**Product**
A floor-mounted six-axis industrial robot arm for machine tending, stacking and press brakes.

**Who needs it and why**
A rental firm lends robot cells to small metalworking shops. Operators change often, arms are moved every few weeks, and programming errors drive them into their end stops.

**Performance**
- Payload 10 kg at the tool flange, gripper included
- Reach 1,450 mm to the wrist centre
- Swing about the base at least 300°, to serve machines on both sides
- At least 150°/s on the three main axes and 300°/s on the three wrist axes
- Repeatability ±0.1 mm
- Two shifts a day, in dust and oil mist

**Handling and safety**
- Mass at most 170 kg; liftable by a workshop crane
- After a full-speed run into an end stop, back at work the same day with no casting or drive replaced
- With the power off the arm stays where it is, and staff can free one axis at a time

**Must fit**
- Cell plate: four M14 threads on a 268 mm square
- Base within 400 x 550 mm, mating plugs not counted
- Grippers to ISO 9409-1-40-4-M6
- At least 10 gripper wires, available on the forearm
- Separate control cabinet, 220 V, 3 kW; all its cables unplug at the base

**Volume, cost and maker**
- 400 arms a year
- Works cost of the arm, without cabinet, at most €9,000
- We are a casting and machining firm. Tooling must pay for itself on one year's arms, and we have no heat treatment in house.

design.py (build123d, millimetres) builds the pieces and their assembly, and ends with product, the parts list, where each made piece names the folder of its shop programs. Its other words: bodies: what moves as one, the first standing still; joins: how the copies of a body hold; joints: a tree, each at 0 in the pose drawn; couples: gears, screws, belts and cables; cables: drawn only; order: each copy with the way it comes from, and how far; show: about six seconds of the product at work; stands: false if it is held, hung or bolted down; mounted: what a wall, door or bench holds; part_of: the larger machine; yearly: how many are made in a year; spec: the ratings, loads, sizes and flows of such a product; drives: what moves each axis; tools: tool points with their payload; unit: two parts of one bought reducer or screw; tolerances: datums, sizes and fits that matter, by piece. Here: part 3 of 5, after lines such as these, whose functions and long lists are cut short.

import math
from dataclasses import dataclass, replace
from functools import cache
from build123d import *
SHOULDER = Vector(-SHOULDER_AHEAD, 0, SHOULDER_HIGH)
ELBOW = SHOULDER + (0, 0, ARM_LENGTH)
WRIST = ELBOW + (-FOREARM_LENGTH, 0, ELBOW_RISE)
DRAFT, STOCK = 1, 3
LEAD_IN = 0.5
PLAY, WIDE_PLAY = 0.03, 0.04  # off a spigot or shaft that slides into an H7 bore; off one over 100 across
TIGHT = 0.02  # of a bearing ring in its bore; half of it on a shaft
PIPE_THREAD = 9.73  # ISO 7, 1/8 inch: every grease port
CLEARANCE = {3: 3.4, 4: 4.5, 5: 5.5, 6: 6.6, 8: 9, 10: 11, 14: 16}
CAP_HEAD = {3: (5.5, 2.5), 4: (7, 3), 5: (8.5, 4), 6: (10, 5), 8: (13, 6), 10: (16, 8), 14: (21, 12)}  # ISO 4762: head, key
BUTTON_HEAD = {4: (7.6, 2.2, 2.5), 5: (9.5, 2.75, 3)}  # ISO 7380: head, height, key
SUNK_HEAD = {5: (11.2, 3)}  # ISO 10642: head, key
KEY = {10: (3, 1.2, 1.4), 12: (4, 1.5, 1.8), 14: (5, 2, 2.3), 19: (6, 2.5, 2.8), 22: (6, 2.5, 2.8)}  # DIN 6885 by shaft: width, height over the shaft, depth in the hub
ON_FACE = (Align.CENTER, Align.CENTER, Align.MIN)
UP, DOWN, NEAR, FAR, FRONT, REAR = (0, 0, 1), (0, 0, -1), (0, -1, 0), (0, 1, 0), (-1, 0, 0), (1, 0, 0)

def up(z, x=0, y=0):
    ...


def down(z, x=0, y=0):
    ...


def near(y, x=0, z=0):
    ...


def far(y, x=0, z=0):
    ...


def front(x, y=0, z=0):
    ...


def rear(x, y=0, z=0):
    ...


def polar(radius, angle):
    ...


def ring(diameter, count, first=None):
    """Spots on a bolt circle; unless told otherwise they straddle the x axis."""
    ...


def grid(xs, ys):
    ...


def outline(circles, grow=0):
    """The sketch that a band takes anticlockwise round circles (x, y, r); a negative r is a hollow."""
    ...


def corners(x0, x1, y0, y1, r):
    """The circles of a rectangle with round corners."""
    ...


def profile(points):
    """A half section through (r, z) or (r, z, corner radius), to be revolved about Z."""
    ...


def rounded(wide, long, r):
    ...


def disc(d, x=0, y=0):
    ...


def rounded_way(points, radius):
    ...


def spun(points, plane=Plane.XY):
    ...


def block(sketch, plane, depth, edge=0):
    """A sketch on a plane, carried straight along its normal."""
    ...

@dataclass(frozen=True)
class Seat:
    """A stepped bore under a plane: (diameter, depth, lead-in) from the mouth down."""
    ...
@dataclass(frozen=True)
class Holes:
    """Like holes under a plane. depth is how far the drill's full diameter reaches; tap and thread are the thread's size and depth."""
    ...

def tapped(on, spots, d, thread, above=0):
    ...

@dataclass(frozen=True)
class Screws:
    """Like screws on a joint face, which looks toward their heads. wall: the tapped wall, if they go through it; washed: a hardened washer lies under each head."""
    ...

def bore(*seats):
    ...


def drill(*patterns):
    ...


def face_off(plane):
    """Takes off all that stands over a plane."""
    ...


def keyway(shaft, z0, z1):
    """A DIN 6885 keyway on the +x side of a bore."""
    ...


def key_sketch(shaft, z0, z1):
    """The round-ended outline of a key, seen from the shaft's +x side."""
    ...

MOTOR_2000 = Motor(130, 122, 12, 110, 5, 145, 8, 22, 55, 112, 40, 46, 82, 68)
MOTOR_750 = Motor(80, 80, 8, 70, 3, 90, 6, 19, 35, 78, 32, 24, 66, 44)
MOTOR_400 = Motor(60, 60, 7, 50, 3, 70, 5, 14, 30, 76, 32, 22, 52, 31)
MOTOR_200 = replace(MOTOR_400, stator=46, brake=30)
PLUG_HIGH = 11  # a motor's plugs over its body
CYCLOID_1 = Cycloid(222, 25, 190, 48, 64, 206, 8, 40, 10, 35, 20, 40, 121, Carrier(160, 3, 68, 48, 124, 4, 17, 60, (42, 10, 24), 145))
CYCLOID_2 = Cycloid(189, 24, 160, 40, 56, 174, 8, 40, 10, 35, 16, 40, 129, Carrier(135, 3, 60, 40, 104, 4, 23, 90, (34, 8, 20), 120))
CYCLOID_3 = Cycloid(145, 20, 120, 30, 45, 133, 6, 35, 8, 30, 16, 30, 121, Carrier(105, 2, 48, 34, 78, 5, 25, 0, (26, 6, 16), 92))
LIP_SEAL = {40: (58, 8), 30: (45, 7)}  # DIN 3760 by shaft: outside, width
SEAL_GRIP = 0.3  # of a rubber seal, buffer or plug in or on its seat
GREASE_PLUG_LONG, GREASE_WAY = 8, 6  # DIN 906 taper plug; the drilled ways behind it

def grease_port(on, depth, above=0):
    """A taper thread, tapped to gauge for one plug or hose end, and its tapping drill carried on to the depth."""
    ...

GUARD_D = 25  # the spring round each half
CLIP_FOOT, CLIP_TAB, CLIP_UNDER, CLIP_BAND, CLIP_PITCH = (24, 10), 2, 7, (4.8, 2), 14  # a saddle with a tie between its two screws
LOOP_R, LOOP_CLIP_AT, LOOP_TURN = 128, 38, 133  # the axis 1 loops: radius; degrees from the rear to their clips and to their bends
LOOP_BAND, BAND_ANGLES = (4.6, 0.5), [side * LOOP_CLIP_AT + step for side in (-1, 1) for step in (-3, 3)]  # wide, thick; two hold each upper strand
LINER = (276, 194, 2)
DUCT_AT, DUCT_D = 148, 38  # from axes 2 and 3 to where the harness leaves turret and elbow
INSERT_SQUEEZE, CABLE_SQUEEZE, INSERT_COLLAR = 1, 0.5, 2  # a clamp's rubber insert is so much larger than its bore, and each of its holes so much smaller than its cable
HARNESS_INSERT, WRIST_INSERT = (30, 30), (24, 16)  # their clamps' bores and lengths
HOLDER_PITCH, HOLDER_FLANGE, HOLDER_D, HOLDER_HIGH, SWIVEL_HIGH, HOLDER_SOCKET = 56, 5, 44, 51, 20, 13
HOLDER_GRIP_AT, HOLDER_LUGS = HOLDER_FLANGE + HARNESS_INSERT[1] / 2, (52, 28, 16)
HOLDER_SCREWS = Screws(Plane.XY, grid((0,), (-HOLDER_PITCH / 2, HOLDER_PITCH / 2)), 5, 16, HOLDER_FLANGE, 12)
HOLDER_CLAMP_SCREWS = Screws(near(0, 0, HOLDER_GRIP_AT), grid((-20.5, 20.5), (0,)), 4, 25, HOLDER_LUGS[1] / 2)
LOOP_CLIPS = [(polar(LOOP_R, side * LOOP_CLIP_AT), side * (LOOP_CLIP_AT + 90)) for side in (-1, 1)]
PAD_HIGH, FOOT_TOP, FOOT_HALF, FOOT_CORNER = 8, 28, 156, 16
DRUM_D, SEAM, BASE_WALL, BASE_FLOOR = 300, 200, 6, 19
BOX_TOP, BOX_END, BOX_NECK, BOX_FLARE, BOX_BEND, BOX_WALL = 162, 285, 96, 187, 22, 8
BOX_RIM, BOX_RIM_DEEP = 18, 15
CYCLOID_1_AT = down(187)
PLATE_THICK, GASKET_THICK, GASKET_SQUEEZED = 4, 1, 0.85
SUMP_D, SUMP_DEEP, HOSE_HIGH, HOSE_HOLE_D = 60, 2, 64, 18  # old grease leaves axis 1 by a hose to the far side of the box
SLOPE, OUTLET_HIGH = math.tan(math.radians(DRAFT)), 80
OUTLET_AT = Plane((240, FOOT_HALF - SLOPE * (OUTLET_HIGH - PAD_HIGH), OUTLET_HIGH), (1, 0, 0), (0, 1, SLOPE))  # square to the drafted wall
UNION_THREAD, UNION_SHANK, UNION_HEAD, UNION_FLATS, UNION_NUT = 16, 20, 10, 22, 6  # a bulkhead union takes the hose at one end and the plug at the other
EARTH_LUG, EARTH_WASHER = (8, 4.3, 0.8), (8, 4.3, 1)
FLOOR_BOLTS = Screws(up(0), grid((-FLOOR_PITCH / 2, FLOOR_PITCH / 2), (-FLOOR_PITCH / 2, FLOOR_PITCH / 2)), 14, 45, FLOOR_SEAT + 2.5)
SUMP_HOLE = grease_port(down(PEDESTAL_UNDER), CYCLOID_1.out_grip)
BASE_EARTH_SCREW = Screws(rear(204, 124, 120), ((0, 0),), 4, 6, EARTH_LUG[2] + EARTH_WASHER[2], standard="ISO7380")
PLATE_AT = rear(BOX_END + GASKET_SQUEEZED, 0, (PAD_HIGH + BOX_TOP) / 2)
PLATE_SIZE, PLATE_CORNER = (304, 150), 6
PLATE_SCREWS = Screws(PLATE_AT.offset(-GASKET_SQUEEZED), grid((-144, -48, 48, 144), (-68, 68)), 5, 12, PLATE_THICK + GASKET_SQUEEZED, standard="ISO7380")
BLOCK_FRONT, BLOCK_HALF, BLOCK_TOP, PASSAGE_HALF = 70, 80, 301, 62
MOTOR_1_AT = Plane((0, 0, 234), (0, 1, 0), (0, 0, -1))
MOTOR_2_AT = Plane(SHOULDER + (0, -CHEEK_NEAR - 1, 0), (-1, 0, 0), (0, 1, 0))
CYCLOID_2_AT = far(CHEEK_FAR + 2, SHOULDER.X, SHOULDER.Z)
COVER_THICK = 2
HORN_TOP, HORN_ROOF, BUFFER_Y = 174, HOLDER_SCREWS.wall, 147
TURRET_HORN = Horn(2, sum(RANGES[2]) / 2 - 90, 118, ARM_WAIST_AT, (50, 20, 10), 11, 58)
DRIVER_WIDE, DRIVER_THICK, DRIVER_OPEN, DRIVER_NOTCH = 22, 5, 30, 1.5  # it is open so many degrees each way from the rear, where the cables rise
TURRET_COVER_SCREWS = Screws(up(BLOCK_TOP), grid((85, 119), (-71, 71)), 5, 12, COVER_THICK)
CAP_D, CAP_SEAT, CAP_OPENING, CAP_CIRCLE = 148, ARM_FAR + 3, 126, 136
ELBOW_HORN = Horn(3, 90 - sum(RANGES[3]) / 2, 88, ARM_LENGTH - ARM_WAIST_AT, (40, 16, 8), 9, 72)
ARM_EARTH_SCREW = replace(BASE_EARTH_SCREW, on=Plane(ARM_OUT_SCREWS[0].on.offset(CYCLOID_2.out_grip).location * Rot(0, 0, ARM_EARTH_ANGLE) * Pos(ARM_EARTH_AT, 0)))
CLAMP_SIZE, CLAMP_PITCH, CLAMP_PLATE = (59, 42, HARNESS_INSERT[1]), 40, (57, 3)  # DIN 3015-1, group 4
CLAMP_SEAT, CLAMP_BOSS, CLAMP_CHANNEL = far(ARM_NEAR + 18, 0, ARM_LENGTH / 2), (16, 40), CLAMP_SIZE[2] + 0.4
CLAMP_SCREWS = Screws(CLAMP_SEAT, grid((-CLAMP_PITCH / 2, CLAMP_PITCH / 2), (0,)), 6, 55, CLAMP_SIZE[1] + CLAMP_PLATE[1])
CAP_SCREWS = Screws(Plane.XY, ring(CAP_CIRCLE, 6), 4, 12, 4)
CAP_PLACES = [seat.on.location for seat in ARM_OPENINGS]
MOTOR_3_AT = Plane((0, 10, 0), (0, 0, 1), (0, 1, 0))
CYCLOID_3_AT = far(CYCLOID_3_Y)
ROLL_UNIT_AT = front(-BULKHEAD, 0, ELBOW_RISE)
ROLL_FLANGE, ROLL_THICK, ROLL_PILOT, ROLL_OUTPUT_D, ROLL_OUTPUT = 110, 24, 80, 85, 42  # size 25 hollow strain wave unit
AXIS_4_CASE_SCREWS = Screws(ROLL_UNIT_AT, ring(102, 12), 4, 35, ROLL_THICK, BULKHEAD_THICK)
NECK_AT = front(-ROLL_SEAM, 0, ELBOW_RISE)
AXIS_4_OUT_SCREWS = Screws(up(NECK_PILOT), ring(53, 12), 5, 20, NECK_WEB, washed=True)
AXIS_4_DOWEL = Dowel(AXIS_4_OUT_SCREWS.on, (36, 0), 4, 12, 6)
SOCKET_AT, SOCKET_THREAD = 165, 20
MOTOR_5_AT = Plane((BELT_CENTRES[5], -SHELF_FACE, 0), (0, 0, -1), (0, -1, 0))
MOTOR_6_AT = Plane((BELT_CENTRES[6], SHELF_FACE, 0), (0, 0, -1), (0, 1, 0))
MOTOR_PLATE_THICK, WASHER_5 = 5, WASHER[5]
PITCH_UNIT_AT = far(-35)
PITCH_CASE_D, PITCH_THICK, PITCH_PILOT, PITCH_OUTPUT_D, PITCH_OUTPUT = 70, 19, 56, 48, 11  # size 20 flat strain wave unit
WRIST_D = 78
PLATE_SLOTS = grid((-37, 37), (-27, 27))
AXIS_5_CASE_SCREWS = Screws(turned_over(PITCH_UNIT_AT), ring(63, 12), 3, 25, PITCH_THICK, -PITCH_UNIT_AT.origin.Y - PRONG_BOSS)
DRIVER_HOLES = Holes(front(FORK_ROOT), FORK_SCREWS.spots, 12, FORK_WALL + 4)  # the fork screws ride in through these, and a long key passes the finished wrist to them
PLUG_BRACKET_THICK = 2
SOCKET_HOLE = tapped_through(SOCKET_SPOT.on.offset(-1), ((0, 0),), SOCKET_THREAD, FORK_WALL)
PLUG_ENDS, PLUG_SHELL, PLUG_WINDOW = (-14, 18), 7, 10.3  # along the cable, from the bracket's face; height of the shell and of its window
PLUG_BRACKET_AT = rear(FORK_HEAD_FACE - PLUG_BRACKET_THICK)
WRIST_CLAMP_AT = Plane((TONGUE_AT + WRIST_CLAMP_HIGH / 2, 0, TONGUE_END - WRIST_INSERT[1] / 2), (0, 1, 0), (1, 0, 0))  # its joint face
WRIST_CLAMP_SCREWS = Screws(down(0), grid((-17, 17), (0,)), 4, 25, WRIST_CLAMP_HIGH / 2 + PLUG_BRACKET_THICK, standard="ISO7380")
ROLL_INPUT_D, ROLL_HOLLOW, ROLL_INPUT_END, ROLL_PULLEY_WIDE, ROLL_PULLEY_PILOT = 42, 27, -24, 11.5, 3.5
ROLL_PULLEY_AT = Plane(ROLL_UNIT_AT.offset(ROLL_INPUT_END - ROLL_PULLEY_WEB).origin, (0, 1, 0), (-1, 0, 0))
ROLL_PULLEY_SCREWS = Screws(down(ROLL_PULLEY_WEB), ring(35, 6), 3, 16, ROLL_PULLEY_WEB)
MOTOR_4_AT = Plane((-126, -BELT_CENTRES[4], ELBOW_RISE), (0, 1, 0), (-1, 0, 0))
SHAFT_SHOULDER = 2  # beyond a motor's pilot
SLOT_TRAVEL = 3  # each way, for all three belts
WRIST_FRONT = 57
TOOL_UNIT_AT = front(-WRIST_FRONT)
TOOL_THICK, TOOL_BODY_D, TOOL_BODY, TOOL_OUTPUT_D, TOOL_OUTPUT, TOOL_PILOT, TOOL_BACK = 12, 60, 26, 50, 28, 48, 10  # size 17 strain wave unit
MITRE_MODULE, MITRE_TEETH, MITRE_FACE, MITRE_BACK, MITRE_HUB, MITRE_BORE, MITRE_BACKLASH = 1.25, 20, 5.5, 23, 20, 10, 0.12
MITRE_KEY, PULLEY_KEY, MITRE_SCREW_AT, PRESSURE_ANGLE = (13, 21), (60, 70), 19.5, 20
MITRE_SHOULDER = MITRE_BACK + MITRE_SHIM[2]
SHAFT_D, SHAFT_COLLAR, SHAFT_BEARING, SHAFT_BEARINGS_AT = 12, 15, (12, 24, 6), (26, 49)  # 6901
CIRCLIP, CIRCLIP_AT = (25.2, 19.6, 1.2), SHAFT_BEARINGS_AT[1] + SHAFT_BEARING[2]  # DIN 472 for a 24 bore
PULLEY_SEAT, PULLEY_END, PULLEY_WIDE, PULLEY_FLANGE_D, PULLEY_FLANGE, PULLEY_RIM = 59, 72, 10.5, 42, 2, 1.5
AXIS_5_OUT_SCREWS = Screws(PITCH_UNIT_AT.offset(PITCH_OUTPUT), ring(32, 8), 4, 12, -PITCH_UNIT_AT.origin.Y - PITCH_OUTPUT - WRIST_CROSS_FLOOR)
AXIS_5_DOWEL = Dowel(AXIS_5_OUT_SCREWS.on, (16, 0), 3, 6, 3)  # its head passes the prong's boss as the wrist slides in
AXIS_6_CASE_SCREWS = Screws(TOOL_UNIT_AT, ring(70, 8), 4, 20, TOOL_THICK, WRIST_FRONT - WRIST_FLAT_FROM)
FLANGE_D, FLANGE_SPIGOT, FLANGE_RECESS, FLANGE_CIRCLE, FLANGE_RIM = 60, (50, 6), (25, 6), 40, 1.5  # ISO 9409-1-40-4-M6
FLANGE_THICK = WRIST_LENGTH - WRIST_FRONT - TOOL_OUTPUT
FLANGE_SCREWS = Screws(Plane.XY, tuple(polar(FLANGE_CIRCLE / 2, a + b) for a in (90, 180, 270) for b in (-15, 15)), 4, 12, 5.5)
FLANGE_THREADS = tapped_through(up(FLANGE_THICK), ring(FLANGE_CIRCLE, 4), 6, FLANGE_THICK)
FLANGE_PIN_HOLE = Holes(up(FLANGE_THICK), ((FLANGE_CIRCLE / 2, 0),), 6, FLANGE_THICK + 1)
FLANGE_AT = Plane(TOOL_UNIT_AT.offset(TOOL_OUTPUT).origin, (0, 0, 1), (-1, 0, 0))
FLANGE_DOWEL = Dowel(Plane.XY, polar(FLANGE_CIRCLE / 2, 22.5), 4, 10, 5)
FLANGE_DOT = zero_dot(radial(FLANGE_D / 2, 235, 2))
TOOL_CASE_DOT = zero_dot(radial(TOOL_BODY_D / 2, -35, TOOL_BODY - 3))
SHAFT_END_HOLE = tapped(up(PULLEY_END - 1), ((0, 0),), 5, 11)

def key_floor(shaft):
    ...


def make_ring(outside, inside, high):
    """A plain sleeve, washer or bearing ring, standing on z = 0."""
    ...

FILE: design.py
MOTOR_PLATE_SIZE, MOTOR_PLATE_WAIST = (86, 74), (62, 34)
WRIST_MOTOR_SCREWS = MOTOR_200.screws(Plane.XY, 12, MOTOR_PLATE_THICK)


def make_motor_plate():
    """Slotted, to tension the belt; waisted, to pass the cover's screw bosses."""
    x, y, waist, notch = MOTOR_PLATE_SIZE[0] / 2, MOTOR_PLATE_SIZE[1] / 2, MOTOR_PLATE_WAIST[0] / 2, MOTOR_PLATE_WAIST[1] / 2
    half = [(x - 6, 6 - y, 6), (x - 4, -notch - 4, 4), (waist + 4, 4 - notch, -4), (waist + 4, notch - 4, -4), (x - 4, notch + 4, 4), (x - 6, y - 6, 6)]
    with BuildPart() as plate:
        with BuildSketch():
            add(outline(half + [(-a, -b, r) for a, b, r in half]))
            Circle(MOTOR_200.pilot / 2 + 0.2, mode=Mode.SUBTRACT)
            with Locations(*PLATE_SLOTS):
                SlotCenterToCenter(2 * SLOT_TRAVEL, CLEARANCE[5], rotation=90, mode=Mode.SUBTRACT)
        extrude(amount=MOTOR_PLATE_THICK)
        drill(WRIST_MOTOR_SCREWS.tapped())
    return plate.part


def flange_section():
    """(r, z) of the tool flange's outside, from its face."""
    r, spigot, step, c = FLANGE_D / 2, (FLANGE_SPIGOT[0] - PLAY) / 2, FLANGE_THICK - FLANGE_SPIGOT[1], LEAD_IN
    return [(spigot - c, FLANGE_THICK), (spigot, FLANGE_THICK - c), (spigot, step), (r - c, step), (r, step - c), (r, c - FLANGE_RIM), (r - c, -FLANGE_RIM)]


FLANGE_SEATS = (Seat(up(FLANGE_THICK), ((*FLANGE_RECESS, LEAD_IN),)), Seat(down(-FLANGE_RIM), ((TOOL_OUTPUT_D, FLANGE_RIM, 0.3),)))


def make_tool_flange():
    with BuildPart() as flange:
        revolve(profile([(0, FLANGE_THICK), *flange_section(), (0, -FLANGE_RIM)]))
        bore(*FLANGE_SEATS)
        drill(FLANGE_THREADS, FLANGE_PIN_HOLE, FLANGE_SCREWS.sunk(FLANGE_THICK - FLANGE_SCREWS.grip), FLANGE_SCREWS.clear(), FLANGE_DOWEL.over(), FLANGE_DOT)
    return flange.part


# ================================================================ caps, plates and the battery board
CAP_RIM, CAP_CROWN, CAP_SLIT = 8.5, 14, 2
BASE_SOCKETS, BASE_SOCKET_D, BASE_SOCKET_FLANGE, SOCKET_BACK = ((28, 30), (28, -30), (96, -30)), 38, (52, 3), 18  # high current, power, signal
DOOR_AT, DOOR_SIZE, DOOR_OPENING = -66, (116, 116), (90, 92)
BOARD_SIZE, BOARD_THICK, BOARD_HOLES, STANDOFF = (82, 84), 1.6, grid((-36, 36), (-37, 37)), (4.2, 10)
BOARD_PLUG, BOARD_HOLE_D, CELL_ROWS = (14, -33), 3.2, (27, 8, -11)
HOLDER_HOLES = ((-23.25, 6), (23.25, -6))  # of an AA holder, from its middle
SOCKET_SCREWS = Screws(up(PLATE_THICK), tuple((x + a, y + b) for x, y in BASE_SOCKETS for a, b in grid((-20, 20), (-20, 20))), 4, 8, BASE_SOCKET_FLANGE[1], PLATE_THICK, "ISO7380")
DOOR_SCREWS = Screws(up(PLATE_THICK, DOOR_AT), grid((-51, 51), (-51, 51)), 4, 8, COVER_THICK + GASKET_SQUEEZED, PLATE_THICK, "ISO7380")
PLATE_EARTH_SCREW = replace(BASE_EARTH_SCREW, on=down(0, 110, 40), wall=PLATE_THICK)
DOOR_PLACE = PLATE_AT.location * DOOR_SCREWS.on.offset(GASKET_SQUEEZED).location
BOARD_PLACE = DOOR_PLACE * down(COVER_THICK - STANDOFF[1]).location
CAP_HOLDER_SCREWS = replace(HOLDER_SCREWS, on=up(CAP_CROWN), wall=CAP_CROWN)
BOARD_SCREWS = Screws(Plane(BOARD_PLACE), BOARD_HOLES, 3, 6, BOARD_THICK)


def cap_skin():
    """Half a hub cap as moulded, with stock on its seat and its crown."""
    r, hole, crown, top = CAP_D / 2, DUCT_D / 2, HOLDER_PITCH / 2 + 9, CAP_CROWN + STOCK
    with BuildPart() as cap:
        revolve(profile([(hole, -STOCK), (hole + SLOPE * (top + STOCK), top), (crown, top), (crown + 1, CAP_CROWN - 1, 2), (r - 15, CAP_RIM, 10),
                         (r - SLOPE * (CAP_RIM + STOCK), CAP_RIM, 1), (r, -STOCK)]))
        face_off(Plane((0, CAP_SLIT / 2, 0), REAR, (0, -1, SLOPE)))
    return cap.part


def make_hub_cap():
    """One of two like halves, which close round the harness."""
    with BuildPart() as cap:
        add(cap_skin())
        face_off(down(0))
        face_off(up(CAP_CROWN))
        drill(CAP_SCREWS.sunk(CAP_RIM - CAP_SCREWS.grip), CAP_SCREWS.clear(), CAP_HOLDER_SCREWS.tapped())
    return cap.part


def make_connector_plate():
    with BuildPart() as plate:
        with BuildSketch():
            RectangleRounded(*PLATE_SIZE, PLATE_CORNER)
            with Locations(*PLATE_SCREWS.spots):
                Circle(CLEARANCE[5] / 2, mode=Mode.SUBTRACT)
            with Locations(*BASE_SOCKETS):
                Circle(BASE_SOCKET_D / 2 + 0.5, mode=Mode.SUBTRACT)
            with Locations((DOOR_AT, 0)):
                RectangleRounded(*DOOR_OPENING, 4, mode=Mode.SUBTRACT)
        extrude(amount=PLATE_THICK)
        drill(SOCKET_SCREWS.tapped(), DOOR_SCREWS.tapped(), PLATE_EARTH_SCREW.tapped())
    return plate.part


# outside and opening, each with its corner radius; the screws that pass through
PLATE_GASKET = ((*PLATE_SIZE, PLATE_CORNER), (PLATE_SIZE[0] - 2 * BOX_RIM + 4, BOX_TOP - PAD_HIGH - 2 * BOX_RIM, 10), PLATE_SCREWS)
DOOR_GASKET = ((*DOOR_SIZE, 6), (*DOOR_OPENING, 4), DOOR_SCREWS)


def gasket(outside, opening, screws):
    with BuildPart() as part:
        with BuildSketch():
            RectangleRounded(*outside)
            RectangleRounded(*opening, mode=Mode.SUBTRACT)
            with Locations(*screws.spots):
                Circle(CLEARANCE[screws.d] / 2, mode=Mode.SUBTRACT)
        extrude(amount=GASKET_THICK)
    return part.part


def make_plate_gasket():
    return gasket(*PLATE_GASKET)


def make_door_gasket():
    return gasket(*DOOR_GASKET)

DOOR_STANDOFF_HOLES = Holes(up(COVER_THICK), BOARD_HOLES, STANDOFF[0], COVER_THICK + 1)


def make_battery_door():
    with BuildPart() as door:
        with BuildSketch():
            RectangleRounded(*DOOR_SIZE, 6)
            with Locations(*DOOR_SCREWS.spots):
                Circle(CLEARANCE[4] / 2, mode=Mode.SUBTRACT)
        extrude(amount=COVER_THICK)
        drill(DOOR_STANDOFF_HOLES)
    return door.part


def make_battery_board():
    with BuildPart() as board:
        with BuildSketch():
            Rectangle(*BOARD_SIZE)
            with Locations(*BOARD_HOLES):
                Circle(BOARD_HOLE_D / 2, mode=Mode.SUBTRACT)
            with Locations(*grid((0,), CELL_ROWS)), Locations(*HOLDER_HOLES):
                Circle(1.3, mode=Mode.SUBTRACT)
        extrude(amount=BOARD_THICK)
    return board.part


def make_turret_cover():
    with BuildPart() as cover:
        with BuildSketch():
            Circle(DRUM_D / 2 - 0.5)
            with Locations((BLOCK_FRONT + 2, 0)):
                Rectangle(DRUM_D, 2 * BLOCK_HALF - 1, align=(Align.MIN, Align.CENTER), mode=Mode.INTERSECT)
            fillet(vertices(), 4)
            with Locations(*TURRET_COVER_SCREWS.spots):
                Circle(CLEARANCE[5] / 2, mode=Mode.SUBTRACT)
        extrude(amount=COVER_THICK)
    return cover.part


# ================================================================ bought: motors
CONDUIT_D, CONDUIT_BORE, CONDUIT_SOCKET = 20, 16, 9
ENCODER_NOSE, NOSE_SOCKET_AT = (37, 68), 55  # on the large motors: wide, far out; the conduit's socket
FLUTE_ENDS = 8  # from the flange and from the rear face
CONDUIT_HOLE = replace(tapped(front(-ENCODER_NOSE[0] / 2, -NOSE_SOCKET_AT, MOTOR_2000.encoder / 2 - MOTOR_2000.length), ((0, 0),), CONDUIT_D, CONDUIT_SOCKET), flat=True)


def motor_section(m):
    """Square, with its corners relieved for the flange screws."""
    half = m.body / 2
    return outline(corners(-half, half, -half, half, 0)).cut(*(disc(0.43 * m.body, x, y) for x, y in grid((-half, half), (-half, half)))).face()


def motor_flutes(m):
    """Two on each side, which leave a flat in the middle and a rib at each corner."""
    r, long = m.body / 12, m.stator + m.brake - m.ear - 2 * FLUTE_ENDS
    flutes = [block(disc(2 * r, m.body / 2 + 0.8 * r, side * m.body / 5), down(-m.ear - FLUTE_ENDS), long) for side in (-1, 1)]
    return [flute.rotate(Axis.Z, angle) for flute in flutes for angle in (0, 90, 180, 270)]


def motor_end_hole(m):
    size = 6 if m.shaft > 14 else 5
    return tapped(up(m.shaft_long), ((0, 0),), size, 16 if size == 6 else 11)


@cache
def make_motor(m):
    with BuildPart() as motor:
        with BuildSketch(down(0)):
            RectangleRounded(m.flange, m.flange, m.flange // 8)
            with Locations(*ring(m.circle, 4)):
                Circle(CLEARANCE[m.screw] / 2, mode=Mode.SUBTRACT)
        extrude(amount=m.ear)
        extrude(down(m.ear * -1) * motor_section(m), m.stator - m.ear)
        add(motor_flutes(m), mode=Mode.SUBTRACT)
        pilot = (m.pilot - (WIDE_PLAY if m.pilot > 100 else PLAY)) / 2
        revolve(profile([(0, 0), (pilot, 0), (pilot, m.pilot_high - LEAD_IN), (pilot - LEAD_IN, m.pilot_high), (0, m.pilot_high)]))
        journal, gap = m.shaft / 2 + 1.55, m.rotor / 2 + 0.5
        revolve(profile([(0, m.pilot_high), (journal, m.pilot_high), (journal, -m.ear - 2), (gap, -m.ear - 2), (gap, -m.stator), (0, -m.stator)]), mode=Mode.SUBTRACT)
    return motor.part


@cache
def make_brake(m):
    """The rear section of the motor: spring-applied brake, rear bearing and the power plug."""
    half = m.body / 2
    with BuildPart() as brake:
        extrude(down(-m.stator) * motor_section(m), m.brake)
        add(motor_flutes(m), mode=Mode.SUBTRACT)
        add(block(outline(corners(-0.2 * m.body, 0.2 * m.body, -half - PLUG_HIGH, -half + 1, 2)), up(-m.stator - m.brake + 3), m.brake - 6))
        if m.body > 100:
            add([spun([(0, 0), (4.2, 0), (4.2, 3), (2, 3), (2, 1), (0, 1)], down(-m.stator - m.brake, *spot)) for spot in ring(126, 4, 60)])
        extrude(down(0) * disc(m.shaft + 3.1), m.length, mode=Mode.SUBTRACT)
    return brake.part


@cache
def make_encoder(m, conduit=False):
    """The round cap over the encoder, with its plug."""
    top, r, large = m.stator + m.brake, m.cap / 2, m.body > 100
    foot = [(r + 14, 0), (r + 14, 4), (r + 4, 5), (r + 1, 9)] if large else [(r + 1, 0)]
    wide, out = ENCODER_NOSE if large else (0.3 * m.body, m.body / 2 + PLUG_HIGH)
    with BuildPart() as encoder:
        add(spun([(0, 0), *foot, (r - 0.5, m.encoder, r / 7), (0, m.encoder)], down(-top)))
        add(block(outline(corners(-wide / 2, wide / 2, -out, 0, 3)), up(-m.length + 1), m.encoder - 2, 1))
        add(spun([(0, 0), (r - 4, 0), (r - 4, m.encoder - 5), (0, m.encoder - 5)], down(-top)), mode=Mode.SUBTRACT)
        if large:
            add([spun([(0, 0), (2.8, 0), (2.8, 3), (1.3, 3), (1.3, 1), (0, 1)], down(-top - 4, *spot)) for spot in ring(2 * r + 20, 3, 90)])
        if conduit:
            drill(CONDUIT_HOLE)
    return encoder.part


@cache
def make_rotor(m):
    """Shaft, magnets and encoder disc; it comes with its key."""
    r, journal, shoulder, tail = (m.shaft - PLAY) / 2, m.shaft / 2 + 1.5, m.pilot_high + SHAFT_SHOULDER, -m.stator - m.brake
    with BuildPart() as rotor:
        revolve(profile([(0, m.shaft_long), (r - LEAD_IN, m.shaft_long), (r, m.shaft_long - LEAD_IN), (r, shoulder), (journal, shoulder), (journal, -m.ear - 2.2), (m.rotor / 2, -m.ear - 2.2),
                         (m.rotor / 2, 0.2 - m.stator), (journal, 0.2 - m.stator), (journal, tail - 6), (m.cap / 2 - 8, tail - 6), (m.cap / 2 - 8, tail - 8), (0, tail - 8)]))
        extrude(rear(key_floor(m.shaft)) * key_sketch(m.shaft, shoulder + 3, m.shaft_long - 2), KEY[m.shaft][0])
        drill(motor_end_hole(m))
    return rotor.part


# ================================================================ bought: cycloidal reducers
ORING_CORD, ORING_GROOVE = 3, (4, 2.3)
PILOT_ORING_AT, MAIN_BEARING = -9, (12, 8, 4)  # wide, into the carrier, into the case
INPUT_WEB = 8


def main_bearings_at(c):
    return (4 - c.back, c.nose - MAIN_BEARING[0] - 4)


def input_gear_d(c):
    return c.sleeve * 0.6


def make_cycloid_case(c):
    pilot, inner, (wide, deep) = (c.pilot - WIDE_PLAY) / 2, c.carrier / 2 + 0.05, ORING_GROOVE
    with BuildPart() as case:
        revolve(profile([(inner, -c.back), (pilot - 1, -c.back), (pilot, 1 - c.back), (pilot, PILOT_ORING_AT - wide / 2), (c.pilot / 2 - deep, PILOT_ORING_AT - wide / 2),
                         (c.pilot / 2 - deep, PILOT_ORING_AT + wide / 2), (pilot, PILOT_ORING_AT + wide / 2), (pilot, 0), (c.flange / 2 - 1, 0), (c.flange / 2, 1),
                         (c.flange / 2, c.thick - 1), (c.flange / 2 - 1, c.thick), (pilot, c.thick), (pilot, c.nose - 1), (pilot - 1, c.nose), (inner, c.nose)]))
        for z in main_bearings_at(c):
            extrude(up(z) * disc(c.carrier + 2 * MAIN_BEARING[2]), MAIN_BEARING[0], mode=Mode.SUBTRACT)
        drill(c.case_screws(Plane.XY).clear())
    return case.part


def make_cycloid_carrier(c):
    """The output: carrier, cranks and cycloid discs as one"""
    r, way, mesh = (c.carrier - WIDE_PLAY) / 2, c.sleeve / 2 + 1.5, input_gear_d(c) / 2 + 0.5
    with BuildPart() as carrier:
        revolve(profile([(way, -c.back), (r, -c.back), (r, c.output - 1), (r - 1, c.output), (mesh, c.output), (mesh, c.output - 22), (way, c.output - 22)]))
        for z in main_bearings_at(c):
            extrude(up(z - 0.05) * (disc(c.carrier) - disc(c.carrier - 2 * MAIN_BEARING[1] - 0.1)), MAIN_BEARING[0] + 0.1, mode=Mode.SUBTRACT)
        middle = c.face.oring + ORING_CORD
        extrude(down(c.output) * (disc(middle + ORING_GROOVE[0]) - disc(middle - ORING_GROOVE[0])), ORING_GROOVE[1], mode=Mode.SUBTRACT)
        drill(Holes(up(c.output), c.face.openings(), c.face.crank_d, 18, flat=True), c.out_screws(Plane.XY).tapped(), c.dowel(Plane.XY).under())
    return carrier.part


def make_main_bearing(c):
    return make_ring(c.carrier + 2 * MAIN_BEARING[2], c.carrier - 2 * MAIN_BEARING[1], MAIN_BEARING[0])


def make_input_gear(c, m, reach):
    """In the motor's frame; reach is the way from the motor's flange to the reducer's output face."""
    start, floor, gear = m.pilot_high + SHAFT_SHOULDER, m.shaft_long + 0.5, input_gear_d(c) / 2
    with BuildPart() as part:
        revolve(profile([(m.shaft / 2, start), (c.sleeve / 2, start), (c.sleeve / 2, floor + INPUT_WEB), (c.sleeve / 2 - 3, floor + INPUT_WEB + 5), (gear - 1, floor + INPUT_WEB + 5),
                         (gear - 1, reach - 20), (gear, reach - 20), (gear, reach - 6), (5.5, reach - 6), (5.5, floor + INPUT_WEB), (3.3, floor + INPUT_WEB), (3.3, floor), (m.shaft / 2, floor)]))
        keyway(m.shaft, start, floor)
    return part.part


def make_oring(inside):
    with BuildPart() as oring:
        Torus((inside + ORING_CORD) / 2, ORING_CORD / 2)
    return oring.part


def make_lip_seal(shaft):
    outside, wide = LIP_SEAL[shaft]
    r, lip = (outside + SEAL_GRIP) / 2, shaft / 2
    with BuildPart() as seal:
        revolve(profile([(lip + 0.6, 0), (r, 0), (r, wide), (r - 2, wide), (r - 2, 2), (lip + 3, 2), (lip + 3, wide - 1), (lip + 1, wide - 1), (lip - SEAL_GRIP, wide - 3)]))
    return seal.part


# ================================================================ bought: strain wave units; z looks to the output
ROLL_BEARING, PITCH_BEARING, TOOL_BEARING = (95, 77, 12, 7), (53, 43, 4.5, 0.5), (56, 46, 7, 15)  # crossed rollers: outside, bore, wide, z


def race(bearing):
    outside, inside, wide, z = bearing
    return spun([(inside / 2 - 0.05, z - 0.05), (outside, z - 0.05), (outside, z + wide + 0.05), (inside / 2 - 0.05, z + wide + 0.05)])


def housed(bearing):
    return block(disc(bearing[0]), up(bearing[3]), bearing[2])


def make_roll_case():
    r, pilot, inner, shaft = ROLL_FLANGE / 2, (ROLL_PILOT - PLAY) / 2, ROLL_OUTPUT_D / 2 + 0.05, ROLL_INPUT_D / 2 + 0.05
    with BuildPart() as case:
        revolve(profile([(shaft, -10), (pilot - 1, -10), (pilot, -9), (pilot, 0), (r, 0), (r, ROLL_THICK), (inner, ROLL_THICK), (inner, 3), (shaft + 8, 3), (shaft + 8, -2), (shaft, -2)]))
        add(housed(ROLL_BEARING), mode=Mode.SUBTRACT)
        drill(replace(AXIS_4_CASE_SCREWS, on=Plane.XY).clear())
    return case.part


def make_roll_output():
    r = (ROLL_OUTPUT_D - PLAY) / 2
    with BuildPart() as output:
        revolve(profile([(31, 4), (r, 4), (r, ROLL_OUTPUT - 0.5), (r - 0.5, ROLL_OUTPUT), (ROLL_HOLLOW / 2, ROLL_OUTPUT), (ROLL_HOLLOW / 2, ROLL_OUTPUT - 4),
                         (ROLL_INPUT_D / 2 + 0.05, ROLL_OUTPUT - 4), (ROLL_INPUT_D / 2 + 0.05, 27), (31, 27)]))
        add(race(ROLL_BEARING), mode=Mode.SUBTRACT)
        drill(ROLL_OUT_HOLES, replace(AXIS_4_DOWEL, on=up(ROLL_OUTPUT)).under())
    return output.part


def make_roll_input():
    r = (ROLL_INPUT_D - PLAY) / 2
    with BuildPart() as shaft:
        revolve(profile([(ROLL_HOLLOW / 2, ROLL_INPUT_END), (r, ROLL_INPUT_END), (r, 16), (30.8, 16), (30.8, 26.8), (r, 26.8), (r, ROLL_OUTPUT - 5), (ROLL_HOLLOW / 2, ROLL_OUTPUT - 5)]))
        drill(ROLL_IN_HOLES)
    return shaft.part


def make_pitch_case():
    r, pilot = PITCH_CASE_D / 2, (PITCH_PILOT - PLAY) / 2
    with BuildPart() as case:
        revolve(profile([(SHAFT_COLLAR / 2 + 0.05, -PITCH_THICK), (r, -PITCH_THICK), (r, 0), (pilot, 0), (pilot, 5.5), (pilot - 0.5, 6), (PITCH_OUTPUT_D / 2 + 0.05, 6),
                         (PITCH_OUTPUT_D / 2 + 0.05, 0), (25.6, 0), (25.6, -14), (SHAFT_COLLAR / 2 + 0.05, -14)]))
        add(housed(PITCH_BEARING), mode=Mode.SUBTRACT)
        drill(replace(AXIS_5_CASE_SCREWS, on=down(0)).clear())
    return case.part


def make_pitch_output():
    """The flexible cup and the output boss."""
    r = (PITCH_OUTPUT_D - PLAY) / 2
    with BuildPart() as output:
        revolve(profile([(0, -2), (24.5, -2), (24.5, -13.5), (25.5, -13.5), (25.5, -0.5), (r, -0.5), (r, PITCH_OUTPUT - 0.5), (r - 0.5, PITCH_OUTPUT), (0, PITCH_OUTPUT)]))
        add(race(PITCH_BEARING), mode=Mode.SUBTRACT)
        drill(PITCH_OUT_HOLES, replace(AXIS_5_DOWEL, on=up(PITCH_OUTPUT)).under())
    return output.part


def make_pitch_input():
    """Wave generator and shaft; it comes with its key."""
    y = PITCH_UNIT_AT.origin.Y
    r, shoulder, end = (SHAFT_D - PLAY) / 2, -PULLEY_SEAT - y, 1 - PULLEY_END - y
    with BuildPart() as shaft:
        revolve(profile([(0, end), (r - 0.5, end), (r, end + 0.5), (r, shoulder), (SHAFT_COLLAR / 2, shoulder), (SHAFT_COLLAR / 2, -13.8), (24.3, -13.8), (24.3, -6), (0, -6)]))
        extrude(rear(key_floor(SHAFT_D)) * key_sketch(SHAFT_D, -PULLEY_KEY[1] - y, -PULLEY_KEY[0] - y), KEY[SHAFT_D][0])
        drill(PITCH_IN_HOLE)
    return shaft.part


def make_tool_case():
    r, body, pilot, tail = WRIST_D / 2, TOOL_BODY_D / 2, (TOOL_PILOT - PLAY) / 2, MITRE_BACK + 3 - WRIST_FRONT
    with BuildPart() as case:
        revolve(profile([(7.05, tail), (20, tail), (20, -TOOL_BACK), (pilot - 0.5, -TOOL_BACK), (pilot, 0.5 - TOOL_BACK), (pilot, 0), (r, 0), (r, TOOL_THICK - 1), (r - 1, TOOL_THICK),
                         (body, TOOL_THICK), (body, 18.5), (body - 0.5, 19), (body, 19.5), (body, TOOL_BODY - 0.5), (body - 0.5, TOOL_BODY), (TOOL_OUTPUT_D / 2 + 0.05, TOOL_BODY),
                         (TOOL_OUTPUT_D / 2 + 0.05, 13), (22, 13), (22, -7), (7.05, -7)]))
        add(housed(TOOL_BEARING), mode=Mode.SUBTRACT)
        drill(replace(AXIS_6_CASE_SCREWS, on=Plane.XY).clear(), TOOL_CASE_DOT)
    return case.part


def make_tool_output():
    r = (TOOL_OUTPUT_D - PLAY) / 2
    with BuildPart() as output:
        revolve(profile([(0, 12), (21, 12), (21, -6), (21.9, -6), (21.9, 13.5), (r, 13.5), (r, TOOL_OUTPUT), (0, TOOL_OUTPUT)]))
        add(race(TOOL_BEARING), mode=Mode.SUBTRACT)
        drill(TOOL_OUT_HOLES, FLANGE_DOWEL.moved(FLANGE_ON_UNIT).under())
    return output.part


def make_tool_input():
    r, shoulder, end = (MITRE_BORE - PLAY) / 2, MITRE_SHOULDER - WRIST_FRONT, MITRE_KEY[0] - 2 - WRIST_FRONT
    with BuildPart() as shaft:
        revolve(profile([(0, end), (r - 0.5, end), (r, end + 0.5), (r, shoulder), (7, shoulder), (7, -6.8), (20.8, -6.8), (20.8, 2), (0, 2)]))
        extrude(rear(key_floor(MITRE_BORE)) * key_sketch(MITRE_BORE, *(z - WRIST_FRONT for z in MITRE_KEY)), KEY[MITRE_BORE][0], mode=Mode.SUBTRACT)
    return shaft.part


ROLL_OUT_HOLES = replace(AXIS_4_OUT_SCREWS, on=up(ROLL_OUTPUT)).tapped()
ROLL_IN_HOLES = replace(ROLL_PULLEY_SCREWS, on=down(ROLL_INPUT_END)).tapped()
PITCH_OUT_HOLES = replace(AXIS_5_OUT_SCREWS, on=up(PITCH_OUTPUT)).tapped()
PITCH_IN_HOLE = replace(SHAFT_END_HOLE, on=down(1 - PULLEY_END - PITCH_UNIT_AT.origin.Y))
FLANGE_ON_UNIT = TOOL_UNIT_AT.location.inverse() * FLANGE_AT.location
TOOL_OUT_HOLES = FLANGE_SCREWS.moved(FLANGE_ON_UNIT).tapped()
MITRE_SCREW_HOLE = Holes(far(MITRE_HUB / 2, 0, MITRE_SCREW_AT), ((0, 0),), 4, MITRE_HUB / 2, flat=True)


def half_tooth(module, teeth, r, backlash):
    """Half the angle, in degrees, that an involute tooth takes at the radius r."""
    pitch, alpha = module * teeth / 2, math.radians(PRESSURE_ANGLE)
    at = math.acos(min(1, pitch * math.cos(alpha) / r))
    return math.degrees((math.pi * module / 2 - backlash) / (2 * pitch) + math.tan(alpha) - alpha - math.tan(at) + at)


def make_mitre_gear():
    """Straight mitre gear with a gap on +x; the apex of its cones is the origin."""
    m, lean = MITRE_MODULE, math.sqrt(0.5)
    pitch = m * MITRE_TEETH / 2
    cone = pitch / lean
    toe = 1 - MITRE_FACE / cone

    def heel(over):
        return pitch + over * lean, pitch - over * lean

    flank = []
    for over in (-1.25 * m, -0.6 * m, 0, 0.5 * m, 1.1 * m):
        r, z = heel(over)
        flank.append((r / z, 180 / MITRE_TEETH - half_tooth(m, MITRE_TEETH / lean, cone + over, MITRE_BACKLASH) / lean))
    gap = [polar(slope, -a) for slope, a in flank] + [polar(slope, a) for slope, a in reversed(flank)]
    cutter = Solid.make_loft([Wire.make_polygon([(x * z, y * z, z) for x, y in gap]) for z in (pitch / 2, pitch * 1.3)], ruled=True)
    tip, root = heel(m), heel(-1.4 * m)
    with BuildPart() as gear:
        revolve(profile([(MITRE_BORE / 2, root[1] * toe), (root[0] * toe, root[1] * toe), (tip[0] * toe, tip[1] * toe), tip, (MITRE_HUB / 2, 2 * pitch - MITRE_HUB / 2),
                         (MITRE_HUB / 2, MITRE_BACK), (MITRE_BORE / 2, MITRE_BACK)]))
        with PolarLocations(0, MITRE_TEETH):
            add(cutter, mode=Mode.SUBTRACT)
        keyway(MITRE_BORE, 0, MITRE_BACK)
        drill(MITRE_SCREW_HOLE)
    return gear.part


# ================================================================ bought: fittings and fasteners
EYE_RING, EYE_TURN, EYE_SHANK = (20, 5.8, 26), 65, 22  # GB/T 825 M12: ring radius, its section, its height
LOOP_CONDUIT, LOOP_OUT = (34.5, 29), CAP_SEAT + CAP_CROWN + SWIVEL_HIGH + 1 + DUCT_AT / 2  # size 29: outside, bore; how far its bend stands out
HOSE_D, HOSE_FERRULE = (9, 4), (13, 15)  # outside, bore; across flats, long
UNION_PORTS = [replace(grease_port(end, UNION_SHANK), d=GREASE_WAY) for end in (up(UNION_HEAD), down(-UNION_SHANK))]
HOSE_ENDS = (SUMP_HOLE.on, Plane(OUTLET_AT.location * UNION_PORTS[1].on.location))
HOSE_WAY = (HOSE_ENDS[0].origin, (0, 0, HOSE_HIGH), (175, 0, HOSE_HIGH), HOSE_ENDS[1].offset(82).origin, HOSE_ENDS[1].origin)
SOCKET_SHANK, SOCKET_COLLAR, SOCKET_TOP, DUST_CAP_THREAD = 12, 7, 15, 22
CONDUIT_START = Vector(SHOULDER.X + ENCODER_NOSE[0] / 2 - CONDUIT_SOCKET, MOTOR_2_AT.origin.Y - MOTOR_2000.length + MOTOR_2000.encoder / 2, SHOULDER.Z - NOSE_SOCKET_AT)
CONDUIT_WAY = (CONDUIT_START, CONDUIT_START + (60, 0, 0), (-127, -150, 362), (-128, -76, 438), (-76, -48, 428), (-76, -48, 380))
CONDUIT_NUT, CONDUIT_TIE_AT = (26, 22), 42  # of its swivel end: diameter, length; along the conduit to its tie
CABLE_BEND = 29
LUG_BARREL = (4.4, 7, 15)  # diameter; from and to, off the ring's middle


@cache
def make_screw(standard, d, length):
    with BuildPart() as screw:
        shank = [(0, -length), (d / 2 - 0.4, -length), (d / 2, 0.4 - length), (d / 2, 0)]
        if standard == "ISO7380":
            head, high, key = BUTTON_HEAD[d]
            revolve(profile([*shank, (head / 2, 0), (head / 2, 0.15 * high), (0.42 * head, 0.5 * high), (0.27 * head, high), (0, high)]))
        elif standard == "ISO10642":
            (head, key), high = SUNK_HEAD[d], 0
            revolve(profile([*shank[:-1], (d / 2, (d - head) / 2), (head / 2, 0), (0, 0)]))
        elif standard == "ISO4026":
            high, key = 0, d / 2
            revolve(profile([*shank, (0, 0)]))
        else:
            (head, key), high = CAP_HEAD[d], d
            revolve(profile([*shank, (head / 2, 0), (head / 2, 0.9 * high), (0.45 * head, high), (0, high)]))
        with BuildSketch(up(high)):
            RegularPolygon(key / 2, 6, major_radius=False)
        extrude(amount=-0.55 * (high or d), mode=Mode.SUBTRACT)
    return screw.part


def make_floor_bolt():
    return make_screw(FLOOR_BOLTS.standard, FLOOR_BOLTS.d, FLOOR_BOLTS.grip)  # it goes on 15 into the cell's steel plate, but is drawn to the floor only


def make_lifting_eye():
    radius, section, high = EYE_RING
    with BuildPart() as eye:
        revolve(profile([(0, -EYE_SHANK), (6, -EYE_SHANK), (6, 0), (14, 0), (14, 4, 1.5), (8, 11), (0, 11)]))
        with Locations(near(0, 0, high)):
            Torus(radius, section)
    return eye.part


@cache
def make_dowel(d, length):
    c = d / 10
    with BuildPart() as pin:
        revolve(profile([(0, 0), (d / 2 - c, 0), (d / 2, c), (d / 2, length - c), (d / 2 - c, length), (0, length)]))
    return pin.part


def make_diamond_pin(dowel):
    """Its shank is p6, so that it cannot turn, and its head f7; the head is relieved toward the pilot and away from it, so that it bears only round the circle."""
    shank, head, c = (dowel.d + (TIGHT if dowel.d > 3 else TIGHT / 2)) / 2, (dowel.d - TIGHT) / 2, dowel.d / 10
    with BuildPart() as pin:
        revolve(profile([(0, 0), (shank - c, 0), (shank, c), (shank, dowel.sunk), (head, dowel.sunk), (head, dowel.length - c), (head - c, dowel.length), (0, dowel.length)]))
        with BuildSketch(up(dowel.sunk)):
            Circle(dowel.d)
            Polygon((0.7 * head, 0), (0, 1.3 * head), (-0.7 * head, 0), (0, -1.3 * head), align=None, mode=Mode.SUBTRACT)
        extrude(amount=dowel.length, mode=Mode.SUBTRACT)
    return pin.part


def make_grease_plug():
    """Its taper wedges in the port, flush with the mouth; it is drawn straight"""
    with BuildPart() as plug:
        revolve(profile([(0, 0), (PIPE_THREAD / 2, 0), (PIPE_THREAD / 2, 0.5 - GREASE_PLUG_LONG), (PIPE_THREAD / 2 - 0.5, -GREASE_PLUG_LONG), (0, -GREASE_PLUG_LONG)]))
        with BuildSketch():
            RegularPolygon(2.5, 6, major_radius=False)
        extrude(amount=-4, mode=Mode.SUBTRACT)
    return plug.part


def make_grease_hose():
    path, (flats, long) = rounded_way(HOSE_WAY, CABLE_BEND), HOSE_FERRULE
    with BuildPart() as hose:
        sweep(HOSE_ENDS[0] * disc(HOSE_D[0]), path)
        for end in HOSE_ENDS:
            with BuildSketch(end):
                RegularPolygon(flats / 2, 6, major_radius=False)
            extrude(amount=long - 4)
            extrude(end * disc(PIPE_THREAD), -GREASE_PLUG_LONG)
            extrude(end * disc(HOSE_D[1]), -GREASE_PLUG_LONG, mode=Mode.SUBTRACT)
        sweep(HOSE_ENDS[0] * disc(HOSE_D[1]), path, mode=Mode.SUBTRACT)
    return hose.part


def make_grease_union():
    """Its head bears on z = 0; each end has a taper thread of its own."""
    with BuildPart() as union:
        with BuildSketch():
            RegularPolygon(UNION_FLATS / 2, 6, major_radius=False)
        extrude(amount=UNION_HEAD)
        extrude(disc(UNION_THREAD), -UNION_SHANK)
        drill(*UNION_PORTS)
    return union.part


def make_union_nut():
    with BuildPart() as nut:
        with BuildSketch():
            RegularPolygon(UNION_FLATS / 2, 6, major_radius=False)
            Circle(UNION_THREAD / 2, mode=Mode.SUBTRACT)
        extrude(amount=UNION_NUT)
    return nut.part


def make_buffer(d, high, stud):
    """It stands on z = 0; its stud is as long as it is thick."""
    with BuildPart() as buffer:
        revolve(profile([(0, -stud), (stud / 2, -stud), (stud / 2, 0), (d / 2, 0), (d / 2, high, 1.5), (0, high)]))
    return buffer.part


def conduit_rib():
    """The holder's barb, and the conduit's last valley that takes it."""
    r, z = LOOP_CONDUIT[0] / 2, HOLDER_HIGH - HOLDER_SOCKET + 3
    return spun([(r + 0.5, z), (r - 0.6, z), (r - 0.6, z + 1), (r + 0.5, z + 4)])


def holder_body(high):
    """Flange, spigot and barrel, for a duct at z = 0."""
    barrel = spun([(0, -8), (DUCT_D / 2 - 2, -8), (DUCT_D / 2 - 1, 0), (HOLDER_D / 2, 0), (HOLDER_D / 2, high, 2), (0, high)])
    return barrel.fuse(block(outline([(*spot, 8) for spot in HOLDER_SCREWS.spots]), Plane.XY, HOLDER_FLANGE))


def make_conduit_holder(cap=False):
    """One half: two screws draw the cap onto it, round the harness's insert; the conduit's end snaps in over a barb."""
    socket, (way, long) = LOOP_CONDUIT[0] + 0.1, HARNESS_INSERT
    grip = HOLDER_HIGH - HOLDER_GRIP_AT - long / 2
    with BuildPart() as holder:
        add(holder_body(HOLDER_HIGH))
        with Locations((0, 0, HOLDER_GRIP_AT)):
            Box(*HOLDER_LUGS)
        bore(Seat(up(HOLDER_HIGH), ((socket, grip, 1), (way, HOLDER_HIGH + 9, 0))))
        extrude(down(HOLDER_GRIP_AT - long / 2) * disc(socket), INSERT_COLLAR + 0.5, mode=Mode.SUBTRACT)
        add(conduit_rib())
        drill(HOLDER_SCREWS.clear(), HOLDER_CLAMP_SCREWS.clear() if cap else HOLDER_CLAMP_SCREWS.tapped())
        face_off(far(0) if cap else near(0))
    return holder.part


def make_conduit_swivel():
    """Its two halves are drawn as one"""
    with BuildPart() as swivel:
        add(holder_body(SWIVEL_HIGH))
        bore(Seat(up(SWIVEL_HIGH), ((LOOP_CONDUIT[0] + 0.6, HOLDER_SOCKET, 1), (LOOP_CONDUIT[1] + 1, SWIVEL_HIGH + 9, 0))))
        drill(HOLDER_SCREWS.clear())
    return swivel.part


def make_loop_conduit():
    """Origin on the joint's axis, level with the horn's top; x points to the horn. Its corrugation is left out"""
    floor, apex = HOLDER_HIGH - HOLDER_SOCKET, LOOP_OUT - HORN_TOP
    path = rounded_way([(DUCT_AT, 0, floor), (DUCT_AT, 0, apex), (0, 0, apex), (0, 0, CAP_SEAT + CAP_CROWN - HORN_TOP + SWIVEL_HIGH - HOLDER_SOCKET + 1)], DUCT_AT / 2)
    with BuildPart() as conduit:
        for d, mode in zip(LOOP_CONDUIT, (Mode.ADD, Mode.SUBTRACT)):
            sweep(up(floor, DUCT_AT) * disc(d), path, mode=mode)
        add(Pos(DUCT_AT, 0) * conduit_rib(), mode=Mode.SUBTRACT)
    return conduit.part


def make_wrist_plug(plug):
    """Both halves, latched. The harness's half is pushed into the bracket from +z, up to its shoulders, and two barbed arms hold it there."""
    (nose, tail), shell, arm = PLUG_ENDS, PLUG_SHELL / 2, PLUG_WINDOW / 2 - 0.05
    latch = [(arm - 0.8, -3), (arm - 0.2, -3), (arm + 0.5, -0.6), (arm + 0.5, -0.05), (arm, -0.05), (arm, 11), (shell, 11), (shell, 9), (arm - 0.8, 9)]
    with BuildPart() as part:
        extrude(up(nose) * rounded(plug.wide, PLUG_SHELL, 1), tail - nose)
        extrude(up(PLUG_BRACKET_THICK) * rounded(plug.wide + 1.8, PLUG_SHELL - 2, 0), 2)
        with Locations((plug.key * (plug.wide / 2 - 1.6), shell, nose)):
            Box(1.2, 2.4, 10, align=ON_FACE)
        for turn in (90, 270):
            extrude(Rot(0, 0, turn) * profile(latch), 1.5, both=True)
    return part.part


def make_base_socket(*pins):
    """pins: (how many, their diameter) on each of three circles."""
    size, thick = BASE_SOCKET_FLANGE
    r = BASE_SOCKET_D / 2
    with BuildPart() as socket:
        with BuildSketch():
            RectangleRounded(size, size, 5)
            with Locations(*grid((-20, 20), (-20, 20))):
                Circle(CLEARANCE[4] / 2, mode=Mode.SUBTRACT)
        extrude(amount=thick)
        revolve(profile([(0, -SOCKET_BACK), (r, -SOCKET_BACK), (r, 13), (r - 2, 13), (r - 2, 4), (0, 4)]))
        with Locations((0, r - 2, 4)):
            Box(3, 3, 9, align=ON_FACE)
        with Locations(up(4)):
            for circle, (count, d) in zip((26, 17, 8), pins):
                with Locations(*ring(circle, count, 0)):
                    Cylinder(d / 2, 7, align=ON_FACE)
    return socket.part


def make_tool_socket():
    shank, neck = SOCKET_THREAD / 2, DUST_CAP_THREAD / 2
    with BuildPart() as socket:
        revolve(profile([(0, -SOCKET_SHANK), (shank, -SOCKET_SHANK), (shank, 0), (14, 0), (14, SOCKET_COLLAR), (neck, SOCKET_COLLAR), (neck, SOCKET_TOP), (9, SOCKET_TOP), (9, 9), (0, 9)]))
    return socket.part


def make_socket_cap():
    """It screws down onto the socket's rim."""
    neck, skirt = DUST_CAP_THREAD / 2, SOCKET_COLLAR + 1.5
    with BuildPart() as cap:
        revolve(profile([(neck, skirt), (13.5, skirt), (13.5, 17, 1), (6, 17), (3, 22), (2, 26), (0, 26), (0, SOCKET_TOP), (neck, SOCKET_TOP)]))
        with BuildLine() as tether:
            Spline((-2, 0, 21), (-17, 0, 20), (-27, 0, 12), (-23, 0, 4.5), (-15.5, 0, 3))
        with BuildSketch(Plane(tether.line @ 0, z_dir=tether.line % 0)):
            Circle(1.2)
        sweep(path=tether.line)
    return cap.part


def make_conduit():
    path = rounded_way(CONDUIT_WAY, CABLE_BEND)
    with BuildPart() as conduit:
        sweep(rear(*CONDUIT_START) * disc(CONDUIT_D), path)
        add(block(disc(CONDUIT_NUT[0]), rear(*CONDUIT_START).offset(CONDUIT_SOCKET), CONDUIT_NUT[1], 1.5))
        sweep(rear(*CONDUIT_START) * disc(CONDUIT_BORE), path, mode=Mode.SUBTRACT)
    return conduit.part


def make_cable_tie():
    """Drawn up round the conduit, with its lock on +x."""
    with BuildPart() as tie:
        with BuildSketch():
            Circle(CONDUIT_D / 2 + 1.2)
            with Locations((CONDUIT_D / 2 + 3, 0)):
                Rectangle(6, 5)
            Circle(CONDUIT_D / 2 + 0.05, mode=Mode.SUBTRACT)
        extrude(amount=1.8, both=True)
    return tie.part


def tie_place():
    path = rounded_way(CONDUIT_WAY, CABLE_BEND)
    at, heading = path @ (CONDUIT_TIE_AT / path.length), path % (CONDUIT_TIE_AT / path.length)
    return Plane(at, heading.cross(heading.cross(Vector(0, 0, 1))), heading).location


def clip_high(bundle):
    return CLIP_UNDER + bundle / 2


def make_harness_clip(bundle, bare=0):
    """A saddle with its tie drawn up round the bundle, which runs along x; bare: a second tie holds the cables themselves, where they leave a guard."""
    (wide, thick), high = CLIP_BAND, clip_high(bundle)
    with BuildPart() as clip:
        Box(*CLIP_FOOT, CLIP_TAB, align=ON_FACE)
        for x, d in [(0, bundle)] + [(-CLIP_PITCH, bare)] * bool(bare):
            with Locations((x, 0)):
                Box(wide, CLIP_FOOT[1], high - d / 2, align=ON_FACE)
            extrude(rear(x, 0, high) * (disc(d + 2 * thick) - disc(d)), wide / 2, both=True)
        with GridLocations(CLIP_PITCH, 0, 2, 1):
            Cylinder(CLEARANCE[5] / 2, CLIP_TAB, align=ON_FACE, mode=Mode.SUBTRACT)
    return clip.part


def make_loop_band():
    """Drawn up round the driver's neck and the guard under it, which run along y; its lock is on top."""
    (wide, thick), neck = LOOP_BAND, DRIVER_WIDE / 2 - DRIVER_NOTCH
    held = [(0, -GUARD_D / 2, GUARD_D / 2), (neck, DRIVER_THICK, 0), (-neck, DRIVER_THICK, 0)]
    with BuildPart() as band:
        extrude(near(0) * (outline(held, thick) - outline(held)), wide / 2, both=True)
        with Locations((0, 0, DRIVER_THICK + thick)):
            Box(8, wide + 2, 3, align=ON_FACE)
    return band.part


def make_clamp_half(wide, high, insert, holes):
    """Its joint face is z = 0, and the cables run along y."""
    with BuildPart() as half:
        extrude(near(0) * (outline(corners(-wide / 2, wide / 2, 0, high / 2, 0)) - disc(insert[0])), insert[1] / 2, both=True)
        drill(holes)
    return half.part


ARM_CLAMP_HOLES = replace(CLAMP_SCREWS, on=Plane.XY).clear()
WRIST_CLAMP_HOLES = replace(WRIST_CLAMP_SCREWS, on=Plane.XY).clear()


def make_clamp_plate():
    long, thick = CLAMP_PLATE
    with BuildPart() as plate:
        extrude(rounded(long, CLAMP_SIZE[2], 2), thick)
        drill(ARM_CLAMP_HOLES)
    return plate.part

def make_insert(size, lanes, cables):
    """A rubber plug with a hole for each cable, slit so that they are laid in from the side; a collar at each end keeps it in its clamp."""
    r, rim, half = (size[0] + INSERT_SQUEEZE) / 2, size[0] / 2 + INSERT_COLLAR, size[1] / 2
    end = half + INSERT_COLLAR
    with BuildPart() as insert:
        revolve(profile([(0, -end), (rim, -end), (rim, -half), (r, -half), (r, half), (rim, half), (rim, end), (0, end)]))
        with BuildSketch():
            for (x, y), d in zip(lanes, cables):
                with Locations(Pos(x, y) * Rot(0, 0, math.degrees(math.atan2(y, x)))):
                    Circle((d - CABLE_SQUEEZE) / 2)
                    Rectangle(rim + 1, 0.2, align=(Align.MIN, Align.CENTER))
        extrude(amount=end, both=True, mode=Mode.SUBTRACT)
    return insert.part


def make_earth_lug():
    d, start, end = LUG_BARREL
    with BuildPart() as lug:
        with BuildSketch():
            add(outline([(0, 0, EARTH_LUG[0] / 2), (start + 1, 0, 1.5)]))
            Circle(EARTH_LUG[1] / 2, mode=Mode.SUBTRACT)
        extrude(amount=EARTH_LUG[2])
        extrude(rear(start, 0, d / 2 + 0.1) * disc(d), end - start)
    return lug.part


def make_blanking_plug():
    r = (DRIVER_HOLES.d + SEAL_GRIP) / 2
    with BuildPart() as plug:
        revolve(profile([(0, -5), (r - 0.6, -5), (r, -4), (r, 0), (r + 0.8, 0), (r + 0.4, 1.2), (0, 1.2)]))
    return plug.part


def make_circlip():
    outside, inside, thick = CIRCLIP
    with BuildPart() as clip:
        add(make_ring(outside, inside + 1, thick))
        Box(outside, 5, thick, align=(Align.MIN, Align.CENTER, Align.MIN), mode=Mode.SUBTRACT)
    return clip.part


def bearing_rings(bore_d, outside, wide):
    """Inner and outer ring; the balls and seals go with the outer."""
    split, track, ball = bore_d + 0.32 * (outside - bore_d), (outside + bore_d) / 4, 0.14 * (outside - bore_d)
    with BuildPart() as inner:
        add(make_ring(split, bore_d, wide))
        with Locations((0, 0, wide / 2)):
            Torus(track, ball + 0.05, mode=Mode.SUBTRACT)
    with BuildPart() as outer:
        a, b, r = split / 2 + 0.05, outside / 2 - 0.16 * (outside - bore_d), outside / 2
        revolve(profile([(a, 0.3), (b, 0.3), (b, 0), (r, 0), (r, wide), (b, wide), (b, wide - 0.3), (a, wide - 0.3)]))
        with Locations((0, 0, wide / 2)):
            Torus(track, ball)
    return inner.part, outer.part


# ================================================================ where things sit in the product
ON_ARM, ON_ELBOW, ON_WRIST = Pos(SHOULDER), Pos(ELBOW), Pos(WRIST)
MOTORS = {1: (MOTOR_2000, MOTOR_1_AT.location), 2: (MOTOR_2000, MOTOR_2_AT.location), 3: (MOTOR_750, ON_ELBOW * MOTOR_3_AT.location),
          4: (MOTOR_400, ON_ELBOW * MOTOR_4_AT.location), 5: (MOTOR_200, ON_WRIST * MOTOR_5_AT.location), 6: (MOTOR_200, ON_WRIST * MOTOR_6_AT.location)}
CYCLOIDS = {1: (CYCLOID_1, CYCLOID_1_AT.location), 2: (CYCLOID_2, CYCLOID_2_AT.location), 3: (CYCLOID_3, ON_ELBOW * CYCLOID_3_AT.location)}
ROLL_PLACE, PITCH_PLACE, TOOL_PLACE = ON_ELBOW * ROLL_UNIT_AT.location, ON_WRIST * PITCH_UNIT_AT.location, ON_WRIST * TOOL_UNIT_AT.location
NECK_PLACE, ROLL_PULLEY_PLACE, HUB_PLACE, FLANGE_PLACE = ON_ELBOW * NECK_AT.location, ON_ELBOW * ROLL_PULLEY_AT.location, ON_WRIST * far(0).location, ON_WRIST * FLANGE_AT.location
PULLEY_PLACES = {5: ON_WRIST * near(-PULLEY_SEAT).location, 6: ON_WRIST * far(PULLEY_SEAT).location}
MITRE_PLACES = (HUB_PLACE, TOOL_PLACE * Pos(0, 0, -WRIST_FRONT))
MESH_TURN = Rot(0, 0, 180 / MITRE_TEETH)  # sets a tooth of the axis 6 mitre gear into a gap of its mate
SLIDE_PLACE, PLUG_BRACKET_PLACE = MOTORS[4][1], ON_WRIST * PLUG_BRACKET_AT.location
WRIST_CLAMP_PLACE, ARM_CLAMP_PLACE = PLUG_BRACKET_PLACE * WRIST_CLAMP_AT.location, ON_ARM * CLAMP_SEAT.offset(CLAMP_SIZE[1] / 2).location
WRIST_INSERT_PLACE = PLUG_BRACKET_PLACE * Pos(WRIST_CLAMP_AT.origin)
EARTH_SCREWS = (BASE_EARTH_SCREW, PLATE_EARTH_SCREW.moved(PLATE_AT.location), ARM_EARTH_SCREW.moved(ON_ARM))
LUG_PLACES = [screw.places(EARTH_WASHER[2])[0] * Rot(0, 0, 180) for screw in EARTH_SCREWS]
SOCKET_PLACE = ON_WRIST * SOCKET_HOLE.on.location
HORNS = {2: (TURRET_HORN, ON_ARM), 3: (ELBOW_HORN, ON_ELBOW)}
HORN_TOPS = {n: place * horn.top().location for n, (horn, place) in HORNS.items()}
CAP_TOPS = {n: ON_ARM * place * Pos(0, 0, CAP_CROWN) for n, place in zip(HORNS, CAP_PLACES)}
LOOP_CLIP_PLACES = [Pos(*middle, BASE_FLOOR + LINER[2]) * Rot(0, 0, heading) for middle, heading in LOOP_CLIPS]
LOOP_BAND_PLACES = [Rot(0, 0, angle) * Pos(LOOP_R, 0, SEAM) for angle in BAND_ANGLES]
